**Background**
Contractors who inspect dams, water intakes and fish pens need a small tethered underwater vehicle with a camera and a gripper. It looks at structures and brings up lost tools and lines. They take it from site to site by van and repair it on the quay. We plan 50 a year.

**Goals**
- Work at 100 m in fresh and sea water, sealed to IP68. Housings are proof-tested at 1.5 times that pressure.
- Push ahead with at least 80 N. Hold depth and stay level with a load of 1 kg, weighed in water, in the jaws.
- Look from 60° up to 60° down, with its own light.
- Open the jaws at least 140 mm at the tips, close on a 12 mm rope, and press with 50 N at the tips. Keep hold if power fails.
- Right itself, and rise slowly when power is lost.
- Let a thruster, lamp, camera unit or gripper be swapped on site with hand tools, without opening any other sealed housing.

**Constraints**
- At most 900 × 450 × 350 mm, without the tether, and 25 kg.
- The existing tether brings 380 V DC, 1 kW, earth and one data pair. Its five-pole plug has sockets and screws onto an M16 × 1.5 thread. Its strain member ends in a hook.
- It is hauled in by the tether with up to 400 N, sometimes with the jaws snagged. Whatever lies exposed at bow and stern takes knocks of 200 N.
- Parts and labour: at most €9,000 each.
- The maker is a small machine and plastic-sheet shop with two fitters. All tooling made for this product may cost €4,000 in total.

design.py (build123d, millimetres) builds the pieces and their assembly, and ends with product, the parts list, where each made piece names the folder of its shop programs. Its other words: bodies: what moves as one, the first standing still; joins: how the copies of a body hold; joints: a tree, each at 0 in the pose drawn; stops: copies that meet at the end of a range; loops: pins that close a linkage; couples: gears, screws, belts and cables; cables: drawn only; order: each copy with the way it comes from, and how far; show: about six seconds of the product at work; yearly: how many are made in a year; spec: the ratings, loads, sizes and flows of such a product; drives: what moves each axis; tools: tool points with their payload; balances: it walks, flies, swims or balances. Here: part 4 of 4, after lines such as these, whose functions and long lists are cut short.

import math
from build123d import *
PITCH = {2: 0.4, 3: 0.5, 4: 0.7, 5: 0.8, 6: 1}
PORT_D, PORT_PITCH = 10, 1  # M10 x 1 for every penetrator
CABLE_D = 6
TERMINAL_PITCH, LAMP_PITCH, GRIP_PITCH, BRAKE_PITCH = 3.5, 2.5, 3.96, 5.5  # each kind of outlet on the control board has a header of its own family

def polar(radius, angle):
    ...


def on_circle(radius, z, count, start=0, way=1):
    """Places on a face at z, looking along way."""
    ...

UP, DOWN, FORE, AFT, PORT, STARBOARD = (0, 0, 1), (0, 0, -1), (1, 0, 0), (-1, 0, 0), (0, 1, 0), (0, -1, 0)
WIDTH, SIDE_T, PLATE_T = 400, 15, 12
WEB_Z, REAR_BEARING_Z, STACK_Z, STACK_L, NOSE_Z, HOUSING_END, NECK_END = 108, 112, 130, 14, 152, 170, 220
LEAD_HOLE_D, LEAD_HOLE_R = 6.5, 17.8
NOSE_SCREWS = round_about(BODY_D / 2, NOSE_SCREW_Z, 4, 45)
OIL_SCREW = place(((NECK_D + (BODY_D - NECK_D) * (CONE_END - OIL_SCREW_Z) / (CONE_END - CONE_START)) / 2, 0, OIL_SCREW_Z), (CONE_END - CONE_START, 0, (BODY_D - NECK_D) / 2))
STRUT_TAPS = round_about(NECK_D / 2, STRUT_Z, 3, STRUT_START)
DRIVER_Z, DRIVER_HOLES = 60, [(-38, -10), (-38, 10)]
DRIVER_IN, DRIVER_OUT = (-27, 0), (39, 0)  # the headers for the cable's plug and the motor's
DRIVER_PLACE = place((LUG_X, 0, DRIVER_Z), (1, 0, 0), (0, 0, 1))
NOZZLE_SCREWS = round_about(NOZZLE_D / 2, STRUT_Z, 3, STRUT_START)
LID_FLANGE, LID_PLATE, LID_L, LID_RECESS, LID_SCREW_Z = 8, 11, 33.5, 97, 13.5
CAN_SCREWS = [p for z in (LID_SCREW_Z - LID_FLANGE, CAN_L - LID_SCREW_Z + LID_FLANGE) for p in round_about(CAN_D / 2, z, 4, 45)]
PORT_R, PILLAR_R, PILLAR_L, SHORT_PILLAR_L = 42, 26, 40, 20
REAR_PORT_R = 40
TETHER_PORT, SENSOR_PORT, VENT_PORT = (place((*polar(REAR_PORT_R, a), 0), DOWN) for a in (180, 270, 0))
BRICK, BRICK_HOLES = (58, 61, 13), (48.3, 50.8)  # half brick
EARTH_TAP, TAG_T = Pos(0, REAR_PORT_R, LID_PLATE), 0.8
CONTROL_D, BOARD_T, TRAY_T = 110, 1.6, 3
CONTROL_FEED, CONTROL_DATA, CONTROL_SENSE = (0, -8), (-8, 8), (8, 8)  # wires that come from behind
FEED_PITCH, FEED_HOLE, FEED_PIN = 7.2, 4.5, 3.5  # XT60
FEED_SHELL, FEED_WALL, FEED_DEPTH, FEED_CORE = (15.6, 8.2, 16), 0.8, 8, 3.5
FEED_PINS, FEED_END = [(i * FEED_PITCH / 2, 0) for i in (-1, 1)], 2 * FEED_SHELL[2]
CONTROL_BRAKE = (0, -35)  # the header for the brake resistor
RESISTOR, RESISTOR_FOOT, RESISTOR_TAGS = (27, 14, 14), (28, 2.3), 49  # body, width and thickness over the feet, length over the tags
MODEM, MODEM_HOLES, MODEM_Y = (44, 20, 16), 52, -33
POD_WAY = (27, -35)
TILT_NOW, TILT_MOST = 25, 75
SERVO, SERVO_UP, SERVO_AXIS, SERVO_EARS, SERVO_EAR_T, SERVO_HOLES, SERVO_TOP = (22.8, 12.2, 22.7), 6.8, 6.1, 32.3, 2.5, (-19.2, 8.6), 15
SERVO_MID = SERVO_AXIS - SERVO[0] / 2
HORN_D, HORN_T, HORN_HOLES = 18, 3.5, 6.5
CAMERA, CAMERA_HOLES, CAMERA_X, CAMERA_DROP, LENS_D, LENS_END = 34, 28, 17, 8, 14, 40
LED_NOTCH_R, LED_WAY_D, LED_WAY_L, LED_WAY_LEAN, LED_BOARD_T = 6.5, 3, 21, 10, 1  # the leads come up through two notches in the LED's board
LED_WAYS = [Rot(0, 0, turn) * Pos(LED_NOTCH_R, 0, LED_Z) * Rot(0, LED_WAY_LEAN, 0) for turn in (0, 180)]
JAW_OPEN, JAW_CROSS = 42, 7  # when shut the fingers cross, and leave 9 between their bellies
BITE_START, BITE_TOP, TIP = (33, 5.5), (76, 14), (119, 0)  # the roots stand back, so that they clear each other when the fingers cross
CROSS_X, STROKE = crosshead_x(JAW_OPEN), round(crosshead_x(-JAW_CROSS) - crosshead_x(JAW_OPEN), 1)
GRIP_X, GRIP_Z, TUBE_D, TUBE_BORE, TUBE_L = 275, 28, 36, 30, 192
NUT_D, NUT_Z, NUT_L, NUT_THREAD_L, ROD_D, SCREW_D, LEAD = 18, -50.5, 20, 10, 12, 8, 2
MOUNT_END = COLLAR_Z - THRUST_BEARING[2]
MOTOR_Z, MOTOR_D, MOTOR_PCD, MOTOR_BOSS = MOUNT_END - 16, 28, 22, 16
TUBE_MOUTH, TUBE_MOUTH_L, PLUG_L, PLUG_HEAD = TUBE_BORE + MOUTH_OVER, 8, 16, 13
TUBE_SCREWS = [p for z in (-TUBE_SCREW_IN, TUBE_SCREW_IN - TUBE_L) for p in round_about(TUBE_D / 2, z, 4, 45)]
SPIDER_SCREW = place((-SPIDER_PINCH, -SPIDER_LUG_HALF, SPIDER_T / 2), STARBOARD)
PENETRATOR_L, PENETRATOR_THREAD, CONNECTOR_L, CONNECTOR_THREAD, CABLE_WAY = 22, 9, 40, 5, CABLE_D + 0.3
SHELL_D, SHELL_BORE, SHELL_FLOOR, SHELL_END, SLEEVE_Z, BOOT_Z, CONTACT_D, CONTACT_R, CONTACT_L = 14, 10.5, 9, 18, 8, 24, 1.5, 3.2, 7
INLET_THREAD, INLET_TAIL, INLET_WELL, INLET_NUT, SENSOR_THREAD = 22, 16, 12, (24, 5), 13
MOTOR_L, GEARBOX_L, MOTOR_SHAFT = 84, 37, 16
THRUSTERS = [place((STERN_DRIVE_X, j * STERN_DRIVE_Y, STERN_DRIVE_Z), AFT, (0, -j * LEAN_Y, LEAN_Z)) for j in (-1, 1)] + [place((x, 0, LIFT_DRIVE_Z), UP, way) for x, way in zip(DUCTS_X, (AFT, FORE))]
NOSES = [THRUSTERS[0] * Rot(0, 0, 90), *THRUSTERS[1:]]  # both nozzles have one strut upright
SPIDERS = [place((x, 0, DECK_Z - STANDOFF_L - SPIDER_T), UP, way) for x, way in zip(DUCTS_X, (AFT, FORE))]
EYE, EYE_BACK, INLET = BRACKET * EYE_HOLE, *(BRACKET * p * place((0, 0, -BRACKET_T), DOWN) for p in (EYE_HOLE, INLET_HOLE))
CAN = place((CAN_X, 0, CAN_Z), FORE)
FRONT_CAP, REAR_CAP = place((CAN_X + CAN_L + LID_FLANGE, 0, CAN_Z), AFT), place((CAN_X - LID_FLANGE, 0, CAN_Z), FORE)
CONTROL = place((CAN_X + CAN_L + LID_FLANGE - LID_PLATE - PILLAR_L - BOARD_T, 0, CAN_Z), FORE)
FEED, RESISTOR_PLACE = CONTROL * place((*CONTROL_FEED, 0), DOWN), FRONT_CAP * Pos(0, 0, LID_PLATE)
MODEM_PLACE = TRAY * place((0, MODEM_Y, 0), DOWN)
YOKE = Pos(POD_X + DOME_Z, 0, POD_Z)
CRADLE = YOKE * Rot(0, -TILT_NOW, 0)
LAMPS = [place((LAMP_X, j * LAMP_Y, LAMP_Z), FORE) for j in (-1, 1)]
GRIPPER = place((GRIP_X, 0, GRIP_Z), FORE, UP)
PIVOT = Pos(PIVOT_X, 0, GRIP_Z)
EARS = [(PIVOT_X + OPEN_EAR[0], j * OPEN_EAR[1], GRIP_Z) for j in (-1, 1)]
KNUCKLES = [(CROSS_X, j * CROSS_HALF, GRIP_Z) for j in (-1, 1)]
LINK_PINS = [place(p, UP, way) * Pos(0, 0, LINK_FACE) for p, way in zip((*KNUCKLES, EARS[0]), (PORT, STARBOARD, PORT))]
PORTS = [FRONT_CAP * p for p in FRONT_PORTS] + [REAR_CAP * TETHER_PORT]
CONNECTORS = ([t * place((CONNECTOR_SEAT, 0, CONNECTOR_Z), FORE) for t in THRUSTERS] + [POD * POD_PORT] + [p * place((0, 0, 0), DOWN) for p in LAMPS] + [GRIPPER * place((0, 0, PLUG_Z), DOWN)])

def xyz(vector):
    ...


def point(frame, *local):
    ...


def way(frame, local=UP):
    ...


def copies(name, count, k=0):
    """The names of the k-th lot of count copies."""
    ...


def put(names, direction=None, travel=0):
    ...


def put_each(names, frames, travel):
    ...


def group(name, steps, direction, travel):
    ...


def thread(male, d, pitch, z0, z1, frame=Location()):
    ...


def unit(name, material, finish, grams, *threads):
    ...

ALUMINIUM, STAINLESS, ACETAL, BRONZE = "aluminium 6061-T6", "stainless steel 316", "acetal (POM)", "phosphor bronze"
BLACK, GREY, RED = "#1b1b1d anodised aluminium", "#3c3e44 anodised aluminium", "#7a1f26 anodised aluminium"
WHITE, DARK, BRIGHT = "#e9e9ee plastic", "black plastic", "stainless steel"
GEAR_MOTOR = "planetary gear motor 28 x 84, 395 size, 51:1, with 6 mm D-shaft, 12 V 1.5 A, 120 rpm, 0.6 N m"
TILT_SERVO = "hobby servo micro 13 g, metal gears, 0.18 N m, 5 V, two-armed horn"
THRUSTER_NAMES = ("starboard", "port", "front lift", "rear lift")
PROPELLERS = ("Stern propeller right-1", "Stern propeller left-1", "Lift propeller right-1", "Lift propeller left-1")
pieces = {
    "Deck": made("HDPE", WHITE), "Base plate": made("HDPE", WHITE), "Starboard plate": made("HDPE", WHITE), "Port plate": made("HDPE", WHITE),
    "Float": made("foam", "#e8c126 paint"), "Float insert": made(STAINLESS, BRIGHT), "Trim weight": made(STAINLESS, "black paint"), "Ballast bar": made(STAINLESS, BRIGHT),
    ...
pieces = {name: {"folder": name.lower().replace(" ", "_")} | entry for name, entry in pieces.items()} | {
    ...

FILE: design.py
    "Vent plug": unit("vacuum test plug M10 x 1 with O-ring", ALUMINIUM, RED, 8, thread(True, PORT_D, PORT_PITCH, 0, -PENETRATOR_THREAD)),
    "Converter": unit("half-brick isolated DC-DC converter 380 V to 48 V 1000 W, with input fuse", "aluminium and epoxy", DARK, 110),
    "Tether modem": unit("two-wire modem for AHD video and RS-485, 12 V 3 W, flanged case with plug-in terminals", "ABS", "grey plastic", 22),
    "Long pillar": unit("brass board pillar M3, 40 long, with a stud", "brass", "brass", 8.9, thread(True, 3, 0.5, 0, -6), thread(False, 3, 0.5, PILLAR_L, PILLAR_L - 6)),
    "Short pillar": unit("brass board pillar M3, 20 long, with a stud", "brass", "brass", 4.5, thread(True, 3, 0.5, 0, -6), thread(False, 3, 0.5, SHORT_PILLAR_L, SHORT_PILLAR_L - 6)),
    "Tilt servo": unit(TILT_SERVO, "PA6-GF30", DARK, 12.8),
    "Tilt servo horn": unit(TILT_SERVO, ALUMINIUM, "aluminium", 2.5, *[thread(False, 2, PITCH[2], SERVO_TOP, SERVO_TOP - HORN_T, Pos(0, i * HORN_HOLES)) for i in (-1, 1)]),
    "Camera module": unit("board camera 1080p AHD 34 x 34 with M12 lens, 12 V 1.5 W", "FR4, glass and aluminium", DARK, 15),
    "Lamp LED": unit("chip-on-board LED 36 V 0.35 A 12.6 W, 1500 lm, on a notched 16 mm aluminium board with thermistor", "aluminium and silicone", "#e6c84a plastic", 1),
    "Lamp glass": unit("toughened glass window 26 x 4", "glass", "clear", 5.3),
    "Gripper motor": unit(GEAR_MOTOR, "steel and zinc", "steel", 205, *[thread(False, 3, 0.5, 0, -5, p) for p in on_circle(MOTOR_PCD / 2, 0, 4, 45)]),
    "Gripper motor shaft": unit(GEAR_MOTOR, "steel C45", "steel", 5.3),
}


def thruster_steps(k):
    t, n = THRUSTERS[k], k + 1
    out, back, side = way(t), way(t, DOWN), way(t, FORE)
    rear_bearing, front_bearing = ([f"Shaft bearing {part}-{2 * k + i}" for part in ("outer", "inner")] for i in (1, 2))
    outer_seal, inner_seal = copies("Shaft seal", 2, k)
    steps = [put(f"Thruster housing-{n}"), put(f"Thruster stator-{n}", out, 60),
             *group(f"rotor {n}", [put(f"Thruster shaft-{n}"), put(f"Rotor hub-{n}", back, 45), put(f"Thruster rotor-{n}", back, 45), put(rear_bearing, back, 15), put(front_bearing, out, 90)], out, 70),
             put(f"Preload spring-{n}", out, 90),
             *group(f"nose {n}", [put(f"Thruster nose-{n}"), put(outer_seal, back, 55), put(f"Lantern ring-{n}", back, 50), put(inner_seal, back, 45), put(f"Seal circlip-{n}", back, 35), put(f"Nose O-ring-{n}", back, 12)], out, 110),
             put(f"Oil screw-{n}", way(NOSES[k] * OIL_SCREW), 15),  # a syringe first fills the chamber between the seals with white oil
             *put_each(copies("Nose screw", 4, k), [t * p for p in NOSE_SCREWS], 15), put(f"Thruster connector-{n}", side, 15),
             *group(f"cap {n}", [put(f"Thruster cap-{n}"), put(f"Cap O-ring-{n}", out, 25), put(f"Driver board-{n}", side, 35), put(copies("Driver screw", 2, k), side, 35),
                                 put(f"Leak wick-{n}", side, 30)], back, 95),
             put(copies("Cap screw", 4, k), back, 20), put(f"Drive washer-{n}", out, 40), put(f"Drive pin-{n}", side, 20)]
    if k < 2:
        steps += [*put_each(copies("Nozzle strut", 3, k), [NOSES[k] * p for p in STRUT_TAPS], 15), put(f"Nozzle-{n}", out, 60),
                  *put_each(copies("Nozzle screw", 3, k), [NOSES[k] * p for p in NOZZLE_SCREWS], 15),
                  put(f"Pylon-{n}", UP, 40), put(f"Pylon cap-{n}", DOWN, 40), put(copies("Pylon screw", 4, k), DOWN, 50)]
    else:
        steps += [put(f"Duct spider-{k - 1}", out, 110), put(f"Pinch screw-{k - 1}", way(SPIDERS[k - 2] * SPIDER_SCREW), 30),
                  put(copies("Spider post", 2, k - 2), UP, 20), put(copies("Post screw", 2, k - 2), DOWN, 35)]
    return steps + [put(PROPELLERS[k], out, 40), put(f"Propeller washer-{n}", out, 20), put(f"Propeller nut-{n}", out, 20)]


def lamp_steps(k):
    n = k + 1
    return [put(f"Lamp body-{n}"), put(f"Lamp clamp-{n}", AFT, 45), put(f"Lamp connector-{n}", AFT, 15), put(f"Lamp LED-{n}", FORE, 10), put(f"Lamp O-ring-{n}", FORE, 10),
            put(f"Lamp glass-{n}", FORE, 10), put(f"Lamp cushion-{n}", FORE, 10), put(f"Lamp head-{n}", FORE, 35)]


can_steps = [
    put("Can tube-1"),
    *group("rear cap", [put("Can rear cap-1"), put("Can O-ring-3", FORE, 20), put("Can O-ring-4", FORE, 15), put(["Penetrator-9", "Depth sensor-1", "Vent plug-1"], AFT, 25), put("Anode-1", AFT, 15), put("Anode screw-1", AFT, 20),
                        put("Converter-1", FORE, 30), put(copies("Converter screw", 4), FORE, 30), put("Earth tag-1", FORE, 30), put("Earth screw-1", FORE, 30)], AFT, 35),
    *put_each(copies("Can screw", 4), [CAN * p for p in CAN_SCREWS], 15),
    *group("front cap", [put("Can front cap-1"), put("Can O-ring-1", AFT, 20), put("Can O-ring-2", AFT, 15), *[put(p, FORE, 20) for p in copies("Penetrator", 8)],
                         put(copies("Long pillar", 4), AFT, 35), put("Brake resistor-1", AFT, 45), put(copies("Resistor screw", 2), AFT, 45),
                         *group("control board", [put("Control board-1"), put("Feed inlet-1", AFT, 10)], AFT, 10), put(copies("Short pillar", 4), AFT, 15), put("Modem tray-1", AFT, 10), put(copies("Tray screw", 4), AFT, 15),
                         put("Tether modem-1", AFT, 10), put(copies("Modem screw", 2), AFT, 25),
                         put("Feed plug-1", AFT, 20)], FORE, 95),  # the converter's lead reaches out of the tube, and is plugged in before the stack goes home
    *put_each(copies("Can screw", 4, 1), [CAN * p for p in CAN_SCREWS[4:]], 15),
]
pod_steps = [
    put("Pod body-1"), put("Bulkhead connector-1", AFT, 15),
    *group("tilt", [put("Camera yoke-1"), put(["Tilt servo-1", "Tilt servo horn-1"], PORT, 30), put(copies("Servo screw", 2), PORT, 20)], FORE, 25),
    put(copies("Yoke screw", 2), FORE, 50),
    *group("camera", [put("Camera cradle-1"), put("Camera module-1", way(CRADLE, AFT), 55), put(copies("Camera screw", 4), way(CRADLE, AFT), 35)], way(CRADLE, FORE), 40),
    put(copies("Horn screw", 2), PORT, 15), put("Tilt bush-1", STARBOARD, 15), put("Bush screw-1", STARBOARD, 15),
    put("Dome O-ring-1", FORE, 70), put("Dome-1", FORE, 75), put("Dome ring-1", FORE, 85), put(copies("Ring screw", 6), FORE, 80), put("Pod bar-1", AFT, 10), put(copies("Bar screw", 2), AFT, 30),
]
gripper_steps = [
    put("Gripper head-1"), put("Tube O-ring-1", AFT, 60), put("Rod O-ring-1", FORE, 35), put("Rod O-ring-2", FORE, 30), put("Rod wiper-1", FORE, 20), put("Buffer-2", AFT, 60),
    *group("screw drive", [put("Motor mount-1"), put(["Gripper motor-1", "Gripper motor shaft-1"], AFT, 25), put(copies("Motor screw", 4), FORE, 25), put(copies("Mount pin", 2), FORE, 10),
                           *group("screw", [put("Lead screw-1"), put(["Thrust bearing outer-1", "Thrust bearing inner-1"], AFT, 20)], FORE, 20), put(copies("Set screw", 2), UP, 20),
                           put(["Thrust bearing outer-2", "Thrust bearing inner-2"], FORE, 40), put("Buffer-1", FORE, 35), put("Drive nut-1", FORE, 35)], AFT, 50),
    put("Key pin-1", UP, 15), put("Push rod-1", FORE, 75),  # the rod is screwed home, then back until its slot lies level
    put("Grease screw-1", UP, 15), put("Gripper tube-1", AFT, TUBE_L),
    *group("plug", [put("Gripper plug-1"), put("Tube O-ring-2", FORE, 10), put("Gripper connector-1", AFT, 15)], AFT, 20),
    *put_each(copies("Tube screw", 8), [GRIPPER * p for p in TUBE_SCREWS], 15),
    put("Crosshead-1", FORE, 15), put("Rod pin-1", UP, 20), put(["Jaw link-1", "Jaw link-3"], DOWN, 15), put(["Jaw link-2", "Jaw link-4"], UP, 15), put(copies("Link pin", 2), UP, 20),
    put("Single jaw-1", FORE, 40), put("Link pin-3", UP, 20), *[put(clip, way(pin, AFT), 8) for clip, pin in zip(copies("Link clip", 3), LINK_PINS)],
    put("Link spacer-1", PORT, 15), put("Forked jaw-1", (*polar(1, JAW_OPEN), 0), 70), put("Fork pin-1", UP, 30),
    put("Cheek plate-2", DOWN, 15), put(copies("Cheek screw", 3, 1)[:2], DOWN, 15), put("Cheek post-1", UP, 30), put("Cheek screw-6", DOWN, 15), put("Cheek plate-1", UP, 15), put(copies("Cheek screw", 3), UP, 15),
    put("Pivot bolt-1", UP, 45), put("Pivot washer-1", DOWN, 15), put("Pivot nut-1", DOWN, 15),
]
base_steps = [
    put("Base plate-1"), *group("gripper", gripper_steps + [put("Gripper strap-2", AFT, 230), put("Gripper strap-1", AFT, 195), put("Gripper bridge-1", AFT, 35), put("Tube key-1", UP, 15)], DOWN, 30),
    put(copies("Gripper screw", 4), UP, 30), put(copies("Bridge screw", 2), DOWN, 25),
    put(copies("Trim weight", 2), DOWN, 15), put(copies("Weight screw", 2), UP, 25), put(copies("Ballast bar", 4), DOWN, 15), put(copies("Ballast screw", 8), UP, 30),
]
# Wet screws in aluminium are set in sealing compound, which keeps the sea out of their threads; set screws, struts, lamp heads and the push rod take medium threadlocker. Neither stands under a join
# For service: every thruster, lamp, the pod and the gripper has a plug that fits no other kind. Propellers, oil screws, dome, jaws and the stern thrusters' caps come off in place; the float (4 screws) bares the deck's screws.
# With the base plate off (8 screws), the plugs pulled and the inlet's nut undone, the can drops out of its saddles (4 screws) with all its cables, and is opened on the bench.
# Its two caps part at the feed plug, the modem's terminals and the depth sensor's plug.
order = [
    put("Deck-1"),
    *group("front lift thruster", thruster_steps(2), DOWN, 100), put(copies("Deck screw", 2), UP, 30),
    *group("rear lift thruster", thruster_steps(3), DOWN, 100), put(copies("Deck screw", 2, 1), UP, 30),
    put(copies("Can saddle", 2), DOWN, 100), put(copies("Deck screw", 4, 2), UP, 30),
    *group("starboard thruster", thruster_steps(0), STARBOARD, 150), put(copies("Deck screw", 2, 2), UP, 30),
    *group("port thruster", thruster_steps(1), PORT, 150), put(copies("Deck screw", 2, 3), UP, 30),
    *group("camera pod", pod_steps, FORE, 115), put(copies("Deck screw", 2, 6), UP, 30),
    *group("starboard lamp", lamp_steps(0), DOWN, 20), *group("port lamp", lamp_steps(1), DOWN, 20), put(copies("Lamp screw", 4), DOWN, 50),
    *group("bracket", [put("Stern bracket-1"), put("Tether eye-1", AFT, 25), put("Eye washer-1", FORE, 30), put("Eye nut-1", FORE, 30)], DOWN, 20),
    put(copies("Bracket screw", 4), UP, 35), put(copies("Bracket washer", 4), DOWN, 15), put(copies("Bracket nut", 4), DOWN, 15),
    put(copies("Cross dowel", 4), UP, 20), put("Starboard plate-1", STARBOARD, 20), put(copies("Frame screw", 4), STARBOARD, 40),
    put(copies("Cross dowel", 4, 1), UP, 20), put("Port plate-1", PORT, 20), put(copies("Frame screw", 4, 2), PORT, 40),
    *group("float", [put("Float-1"), put(copies("Float insert", 4), DOWN, 30), put(copies("Float dowel", 3), DOWN, 25)], UP, 90), put(copies("Float washer", 4), DOWN, 10), put(copies("Float screw", 4), DOWN, 30),
    *group("can", can_steps, DOWN, 220), put(copies("Can strap", 2), DOWN, 75), put(copies("Strap screw", 4), DOWN, 50), put("Tether inlet-1", FORE, 25), put("Inlet nut-1", AFT, 25),
    *put_each([*copies("Cable plug", 4), "Pod cable plug-1", *copies("Lamp cable plug", 2)], CONNECTORS, 12),
    *group("base", base_steps + [put(copies("Cross dowel", 8, 1), UP, 20)], DOWN, 70),
    put(copies("Frame screw", 4, 1), STARBOARD, 40), put(copies("Frame screw", 4, 3), PORT, 40), put("Gripper cable plug-1", AFT, 12),
]


def cable(d, corners, finish="#3f9a2e rubber", bodies=()):
    """A cable on the frame through the corners, bent at 3.4 diameters; bodies names what carries its last points."""
    corners = [Vector(c) for c in corners]
    ways = [(b - a).normalized() for a, b in zip(corners, corners[1:])]
    through = [(corners[0], ways[0])]
    for corner, before, after in zip(corners[1:], ways, ways[1:]):
        lead = 3.4 * d * math.tan(math.radians(before.get_angle(after)) / 2)
        through += [(corner - before * lead, before), (corner + after * lead, after)] if lead > 0.1 else [(corner, before)]
    through.append((corners[-1], ways[-1]))
    carriers = ["frame"] * (len(through) - len(bodies)) + list(bodies)
    return {"d": d, "finish": finish, "through": [[body, xyz(p), xyz(w)] for body, (p, w) in zip(carriers, through)]}


def from_can(k, out, *corners):
    """A sheathed cable from inside the k-th penetrator, out mm clear of the cap, and on through the corners."""
    return cable(CABLE_D, [point(PORTS[k], 0, 0, -PENETRATOR_THREAD), point(PORTS[k], 0, 0, out), *corners])


def into_plug(k, out=22):
    return point(CONNECTORS[k], 0, 0, CONNECTOR_L + out), point(CONNECTORS[k], 0, 0, BOOT_Z)


def cores(d, colours, corners, across, fan=0):
    """Single cores side by side through the corners; at the last one they lie fan apart."""
    lots = []
    for k, colour in enumerate(colours):
        shift = Vector(across) * (k - (len(colours) - 1) / 2)
        lots.append(cable(d, [Vector(c) + shift * (d + 0.1) for c in corners[:-1]] + [Vector(corners[-1]) + shift * (fan or d + 0.1)], f"{colour} rubber"))
    return lots


def tails(fitting, end, colours, fan=TERMINAL_PITCH, d=1.2):
    """The cores of a sheathed cable, from behind its fitting straight on to their terminals."""
    return cores(d, colours, [point(fitting, 0, 0, -PENETRATOR_THREAD), point(fitting, 0, 0, -end)], way(fitting, PORT), fan)


POWER_CORE = 1.5  # 0.5 mm2 in PTFE, 11 A
LOOP_X, BRICK_FACE, PAIR = 87, LID_PLATE + BRICK[2], ("red", "black")
WITH_BUS, WITH_VIDEO = (*PAIR, "white", "blue"), (*PAIR, "white")
POD_MOUTH, TETHER_SHEATH = point(CONNECTORS[4], 0, 0, -PENETRATOR_THREAD), 20  # the tether lead keeps its sheath this far into the can
LAMP_CORES = (PAIR, ("white", "blue"))  # the LED's and its thermistor's
OUTLET_CORES = [*[(WITH_BUS, TERMINAL_PITCH, POWER_CORE)] * 4, (PAIR, GRIP_PITCH), (WITH_BUS, LAMP_PITCH), ((*WITH_VIDEO, "brown", "orange"), TERMINAL_PITCH), (WITH_BUS, LAMP_PITCH)]
FEED_LOOP = [(-22, BRICK_FACE), (-22, 37), (50, 37), (50, 66), (CONTROL_FEED[1], 66)]  # y and z on the rear cap: the slack that lets the plug out of the tube
# Supply rails
#   380 V DC, 3 A: from the inlet's pins, by its fixed lead, to the converter and its fuse. The surface unit's supply is isolated and has an insulation monitor; that and the stop button open both poles through a contactor, and so cut every drive.
#   The earth core goes to its own screw on the rear cap, on a spot left bare; the bare seats of the can's screws carry it on to tube and front cap, and the anode wastes in their stead.
#   48 V, 21 A: from the converter, on whose pins its lead is soldered, by the 30 A feed plug to the control board, and through a 6.3 A fuse each to the four drivers; through a self-resetting 0.5 A fuse each to the two lamp drivers (0.3 A each).
#     Each thruster's driver measures its current on a shunt, holds it to 4.4 A (7.9 A for a second) and reports it; its comparator cuts the bridge at 10 A. The controller shares out 17.6 A among the four.
#     The converter can't take current back. A chopper on the control board, which needs no firmware, switches the brake resistor on the front cap across the rail at 54 V and off at 52.3 V:
#     it takes 11.5 A, against the 9.8 A and 6.8 J that four rotors return at most. A suppressor diode clips what the leads' inductance adds.
#   12 V, 4 A: step-down behind a 3 A fuse on the control board, for the gripper's bridge (1.94 A limit), modem (0.25), camera (0.13, behind a self-resetting fuse), the 5 V rail (0.7) and the 3.3 V rail (0.05): 3.1 A in all.
#   5 V, 1.5 A: step-down on the control board, for the lamp drivers' logic and, behind a self-resetting fuse, the tilt servo. 3.3 V: from the 12 V, for controller, bus and sensors.
# Loads
#   Each thruster motor: its own driver board, which also senses a leak by its wick, by three phase leads; 48 V and the RS-485 pair come by its green cable. Sensorless, no brake.
#   Gripper motor: H-bridge on the control board, by the gripper's cable. The controller reads its current on a shunt, and switches off 0.1 s after it stalls on the work or on a buffer.
#   Lamps: a 0.35 A constant-current driver each on the control board, by a cable each; the controller dims a lamp whose thermistor passes 70 C.
#   Tilt servo and camera: controller's pulse output and the modem, by the pod's cable. Depth sensor: the controller's I2C, by its lead.
#   The drivers stop 0.5 s after the last command.
# Inside the housings each lead is 100 longer than drawn and lies coiled, so that its cap can be drawn and the lead unplugged
cables = [
    from_can(3, 44, (LOOP_X, *into_plug(0)[0][1:]), *into_plug(0)),
    from_can(0, 44, (LOOP_X, *into_plug(1)[0][1:]), *into_plug(1)),
    from_can(2, 44, (LOOP_X, -45, 68), (into_plug(2)[0][0], -45, 68), *into_plug(2)),
    from_can(1, 44, (LOOP_X, 40, 68), (-70, 40, 68), *into_plug(3)),
    from_can(4, 62, (105, -58, 100), (50, -45, 30), (4, -42, GRIP_Z), *into_plug(7, 26)),
    from_can(5, 40, (95, -90, 196), *into_plug(5, 45)),
    from_can(7, 42, (95, 100, 188), *into_plug(6, 45)),
    from_can(6, 34, (104, 42, 189), (130, 42, 189), *into_plug(4, 10)),
    cable(CABLE_D, [point(PORTS[8], 0, 0, -TETHER_SHEATH), point(PORTS[8], 0, 0, 70), point(INLET, 0, 0, INLET_TAIL + 18), point(INLET, 0, 0, 6)], "black rubber"),
    *[core for k in range(8) for core in tails(PORTS[k] * Rot(0, 0, -45 * k - 22.5), LID_PLATE + PILLAR_L, *OUTLET_CORES[k])],
    *[core for c, t in zip(CONNECTORS, THRUSTERS) for core in cores(POWER_CORE, WITH_BUS, [point(c, 0, 0, -CONNECTOR_THREAD), point(t * DRIVER_PLACE, *DRIVER_IN, BOARD_T)], way(t, PORT), TERMINAL_PITCH)],
    *[core for lamp in LAMPS for hole, colours in zip(LED_WAYS, LAMP_CORES)
      for core in cores(1, colours, [point(lamp * Rot(0, 0, 180 * (colours != PAIR)), 2, 0, PENETRATOR_THREAD), point(lamp * hole, 0, 0, -LED_WAY_L - 5), point(lamp * hole, 0, 0, LED_BOARD_T)], UP)],
    *cores(1.5, PAIR, [point(CONNECTORS[7], 0, 0, -PENETRATOR_THREAD), point(GRIPPER, 0, 0, PLUG_L + 1 - TUBE_L), point(GRIPPER, 0, 0, MOTOR_Z - MOTOR_L - 4)], UP, 18),
    *[core for t in THRUSTERS for core in cores(1.5, ("red", "black", "blue"), [point(t * DRIVER_PLACE, *DRIVER_OUT, BOARD_T), point(t, LEAD_HOLE_R, 0, DRIVER_Z + DRIVER_OUT[0]), point(t, LEAD_HOLE_R, 0, STACK_Z - 10),
                                                                                point(t, LEAD_HOLE_R + 1.5, 0, STACK_Z - 4)], way(t, PORT))],
    *cores(POWER_CORE, ("brown", "blue"), [point(PORTS[8], 1.5, 0, -TETHER_SHEATH), point(REAR_CAP, 1.5 - REAR_PORT_R, 0, 38), point(REAR_CAP, -15, 3, 38), point(REAR_CAP, -15, 3, BRICK_FACE)], UP, 5),
    cable(POWER_CORE, [point(PORTS[8], -0.5, -2, -TETHER_SHEATH), point(REAR_CAP, -REAR_PORT_R - 0.5, 3, 30), point(REAR_CAP, -30, 35, 30), point(REAR_CAP * EARTH_TAP, -14, 0, 14), point(REAR_CAP * EARTH_TAP, -9, 0, 1)], "green and yellow rubber"),
    *cores(FEED_CORE, PAIR, [*(point(REAR_CAP, CONTROL_FEED[0], y, z) for y, z in FEED_LOOP), point(FEED, 0, 0, FEED_END)], PORT, FEED_PITCH),
    *[cable(POWER_CORE, [point(RESISTOR_PLACE, i * RESISTOR_TAGS / 2, 0, RESISTOR[2] / 2 + 1), point(RESISTOR_PLACE, i * RESISTOR_TAGS / 2, 0, 20), point(RESISTOR_PLACE, i * 8, 8, 20),
                         point(CONTROL, i * BRAKE_PITCH / 2, CONTROL_BRAKE[1], BOARD_T + PILLAR_L - 20), point(CONTROL, i * BRAKE_PITCH / 2, CONTROL_BRAKE[1], BOARD_T)], "red rubber") for i in (-1, 1)],
    cable(3, [point(PORTS[8], -1, 0.5, -TETHER_SHEATH), point(REAR_CAP, -REAR_PORT_R - 5, -6, 48), point(MODEM_PLACE, -12, 0, MODEM[2] + 14), point(MODEM_PLACE, -12, 0, MODEM[2])], "grey rubber"),  # the data pair, in a 600 V sheath of its own
    *cores(1, (*WITH_BUS, "orange"), [point(MODEM_PLACE, -4, 0, MODEM[2]), point(MODEM_PLACE, -4, 0, MODEM[2] + 9), point(CONTROL, *CONTROL_DATA, -SHORT_PILLAR_L - TRAY_T - MODEM[2] - 9), point(CONTROL, *CONTROL_DATA, 0)], PORT),
    *cores(1, WITH_BUS, [point(REAR_CAP * SENSOR_PORT, 0, 0, -SENSOR_THREAD), point(REAR_CAP * SENSOR_PORT, 0, 0, -36), point(REAR_CAP, *CONTROL_SENSE, 52), point(CONTROL, *CONTROL_SENSE, 0)], PORT),
    *cores(1, ("red", "brown", "orange"), [POD_MOUTH, point(YOKE, -24, *POD_WAY), point(YOKE, -24, -6, -24), point(YOKE, -24, -6, 0), point(YOKE, SERVO_MID - SERVO[0] / 2, -6, 0)], PORT),
    *[cable(1, [POD_MOUTH, point(YOKE, -8, POD_WAY[0] + k, POD_WAY[1]), point(YOKE, -6, 31 + k, 0), point(CRADLE, 12, 31 + k, 0), point(CRADLE, 12, 27 + k, 15 + k), point(CRADLE, 9, -6 - k, 15 + k), point(CRADLE, CAMERA_X, -7 - k, 6)],
            f"{colour} rubber", ["camera"] * 7) for k, colour in zip((-1.1, 0, 1.1), WITH_VIDEO)],
]

JAW_SIDES = (("starboard", "Single jaw-1", ["Link pin-1", "Link clip-1", "Link pin-3", "Link clip-3"], 1), ("port", "Forked jaw-1", ["Link pin-2", "Link clip-2", "Link spacer-1"], -1))
product = {
    "name": "Observation ROV with gripper",
    "yearly": 50,
    "balances": True,
    "pieces": pieces,
    "bodies": {
        "frame": ["Deck-1"],
        **{f"{name} rotor": [PROPELLERS[k], *copies("Shaft bearing inner", 2, k), *(f"{part}-{k + 1}" for part in ("Thruster shaft", "Rotor hub", "Thruster rotor", "Drive washer", "Drive pin", "Propeller washer", "Propeller nut"))]
           for k, name in enumerate(THRUSTER_NAMES)},
        "camera": ["Camera cradle-1", "Tilt servo horn-1", "Camera module-1", *copies("Horn screw", 2), *copies("Camera screw", 4)],
        "lead screw": ["Lead screw-1", "Gripper motor shaft-1", *copies("Set screw", 2), *copies("Thrust bearing inner", 2)],
        "push rod": ["Push rod-1", "Drive nut-1", "Key pin-1", "Crosshead-1", "Rod pin-1"],
        **{f"{side} link": copies("Jaw link", 2, k) + pins for k, (side, _, pins, _) in enumerate(JAW_SIDES)},
        "starboard jaw": ["Single jaw-1"], "port jaw": ["Forked jaw-1", "Fork pin-1"],
    },
    "joins": [
        *[[f"{a}-{n}", f"{b}-{n}", how] for n in (1, 2, 3, 4) for a, b, how in (("Thruster stator", "Thruster housing", "glue"), ("Thruster rotor", "Rotor hub", "glue"), ("Rotor hub", "Thruster shaft", "press"), ("Drive pin", "Thruster shaft", "press"), ("Seal circlip", "Thruster nose", "snap"))],
        *[[seal, f"Thruster nose-{k + 1}", "press"] for k in range(4) for seal in copies("Shaft seal", 2, k)],
        *[[ring, f"Thruster shaft-{k + 1}", "press"] for k in range(4) for ring in copies("Shaft bearing inner", 2, k)],
        *[[insert, "Float-1", "glue"] for insert in copies("Float insert", 4) + copies("Float dowel", 3)],
        *[[f"Leak wick-{n}", f"Thruster cap-{n}", "glue"] for n in (1, 2, 3, 4)],
        ["Feed inlet-1", "Control board-1", "solder"], ["Feed plug-1", "Feed inlet-1", "press"],
        *[[f"{a}-{n}", f"{b}-{n + skip}", how] for n in (1, 2) for a, b, skip, how in (("Pylon cap", "Thruster housing", 0, "clamp"), ("Duct spider", "Thruster housing", 2, "clamp"), ("Lamp clamp", "Lamp body", 0, "clamp"), ("Lamp LED", "Lamp body", 0, "glue"))],
        *[[strap, "Can tube-1", "clamp"] for strap in copies("Can strap", 2)],
        *[[buffer, "Gripper head-1", "press"] for buffer in copies("Buffer", 2)],
        *[[clip, pin, "snap"] for clip, pin in zip(copies("Link clip", 3), copies("Link pin", 3))],
        ["Key pin-1", "Drive nut-1", "press"], ["Rod pin-1", "Push rod-1", "press"], ["Rod wiper-1", "Gripper head-1", "press"], ["Fork pin-1", "Forked jaw-1", "press"],
    ],
    "joints": [
        *[{"name": f"{name} propeller", "type": "hinge", "on": "frame", "moves": f"{name} rotor", "at": point(t, 0, 0, HOUSING_END), "axis": way(t)} for name, t in zip(THRUSTER_NAMES, THRUSTERS)],
        {"name": "camera tilt", "type": "hinge", "on": "frame", "moves": "camera", "at": xyz(YOKE.position), "axis": STARBOARD, "range": [-TILT_MOST - TILT_NOW, TILT_MOST - TILT_NOW]},
        {"name": "grip", "type": "slide", "on": "frame", "moves": "push rod", "at": xyz(GRIPPER.position), "axis": FORE, "range": [0, STROKE]},
        {"name": "grip screw", "type": "hinge", "on": "frame", "moves": "lead screw", "at": point(GRIPPER, 0, 0, MOUNT_END), "axis": AFT},
        *[{"name": f"{side} link", "type": "hinge", "on": "push rod", "moves": f"{side} link", "at": KNUCKLES[k], "axis": UP} for k, (side, *_) in enumerate(JAW_SIDES)],
        *[{"name": f"{side} jaw", "type": "hinge", "on": "frame", "moves": f"{side} jaw", "at": xyz(PIVOT.position), "axis": [0, 0, turn]} for side, _, _, turn in JAW_SIDES],
    ],
    "loops": [{"between": [f"{side} link", f"{side} jaw"], "at": EARS[k], "axis": UP} for k, (side, *_) in enumerate(JAW_SIDES)],
    "couples": [{"follows": "grip screw", "drive": "grip", "ratio": 360 / LEAD, "between": ["Lead screw-1", "Drive nut-1"]}],  # it is the screw that drives the nut
    "stops": [{"joint": "grip", "at": at, "between": ["Drive nut-1", buffer]} for at, buffer in zip((0, STROKE), copies("Buffer", 2))],
    "drives": [
        *[{"joint": f"{name} propeller", "by": [f"Thruster stator-{k + 1}", f"Thruster rotor-{k + 1}"], "rated": 0.42, "peak": 0.75, "speed": 21000} for k, name in enumerate(THRUSTER_NAMES)],  # about 50 N at the rated torque
        {"joint": "camera tilt", "by": ["Tilt servo-1", "Tilt servo horn-1"], "rated": 0.06, "peak": 0.18, "speed": 60},
        {"joint": "grip", "by": ["Gripper motor-1", "Gripper motor shaft-1"], "rated": 620, "peak": 830, "speed": 4},  # 0.6 N m, and 0.8 at the current limit, on an 8 x 2 screw at a third efficiency
    ],
    "tools": [{"on": "Forked jaw-1", "at": point(PIVOT * Rot(0, 0, JAW_OPEN), *BITE_TOP, 0), "payload_kg": 1}],
    "cables": cables,
    "order": order,
    "show": [
        {"move": {"camera tilt": -70, "front lift propeller": 720, "rear lift propeller": -720}, "seconds": 1.5},
        {"light": True, "seconds": 0.5},
        {"move": {"camera tilt": -45, "starboard propeller": 1080, "port propeller": -1080}, "seconds": 1.5},
        {"move": {"grip": STROKE}, "seconds": 1.5},
        {"move": {"camera tilt": 20, "front lift propeller": -720, "rear lift propeller": 720, "starboard propeller": 0, "port propeller": 0}, "seconds": 1.5},
        {"move": {"grip": 0, "camera tilt": 0}, "seconds": 1.5},
    ],
    "spec": {
        "grams": 19800,
        "size": [None, WIDTH, None], "volts": 380, "watts": 1000, "ip": 68,
        "work": [{"drive": "grip", "by": "motor", "out": "port jaw", "travel": JAW_OPEN + JAW_CROSS, "newtons": 50 * TIP[0], "rated": 830}],  # 50 N at the tips
        "loads": [
            {"on": "Tether eye-1", "newtons": 400, "way": AFT},  # hauled out by the tether, at twice its weight
            {"on": "Gripper head-1", "newtons": 400, "way": FORE},  # the same haul, with the jaws snagged
            {"on": "Forked jaw-1", "newtons": 200, "way": DOWN, "at": point(PIVOT * Rot(0, 0, JAW_OPEN), *TIP, 0)},  # a knock
            {"on": "Nozzle-1", "newtons": 200, "way": FORE},  # a knock
        ],
    },
}
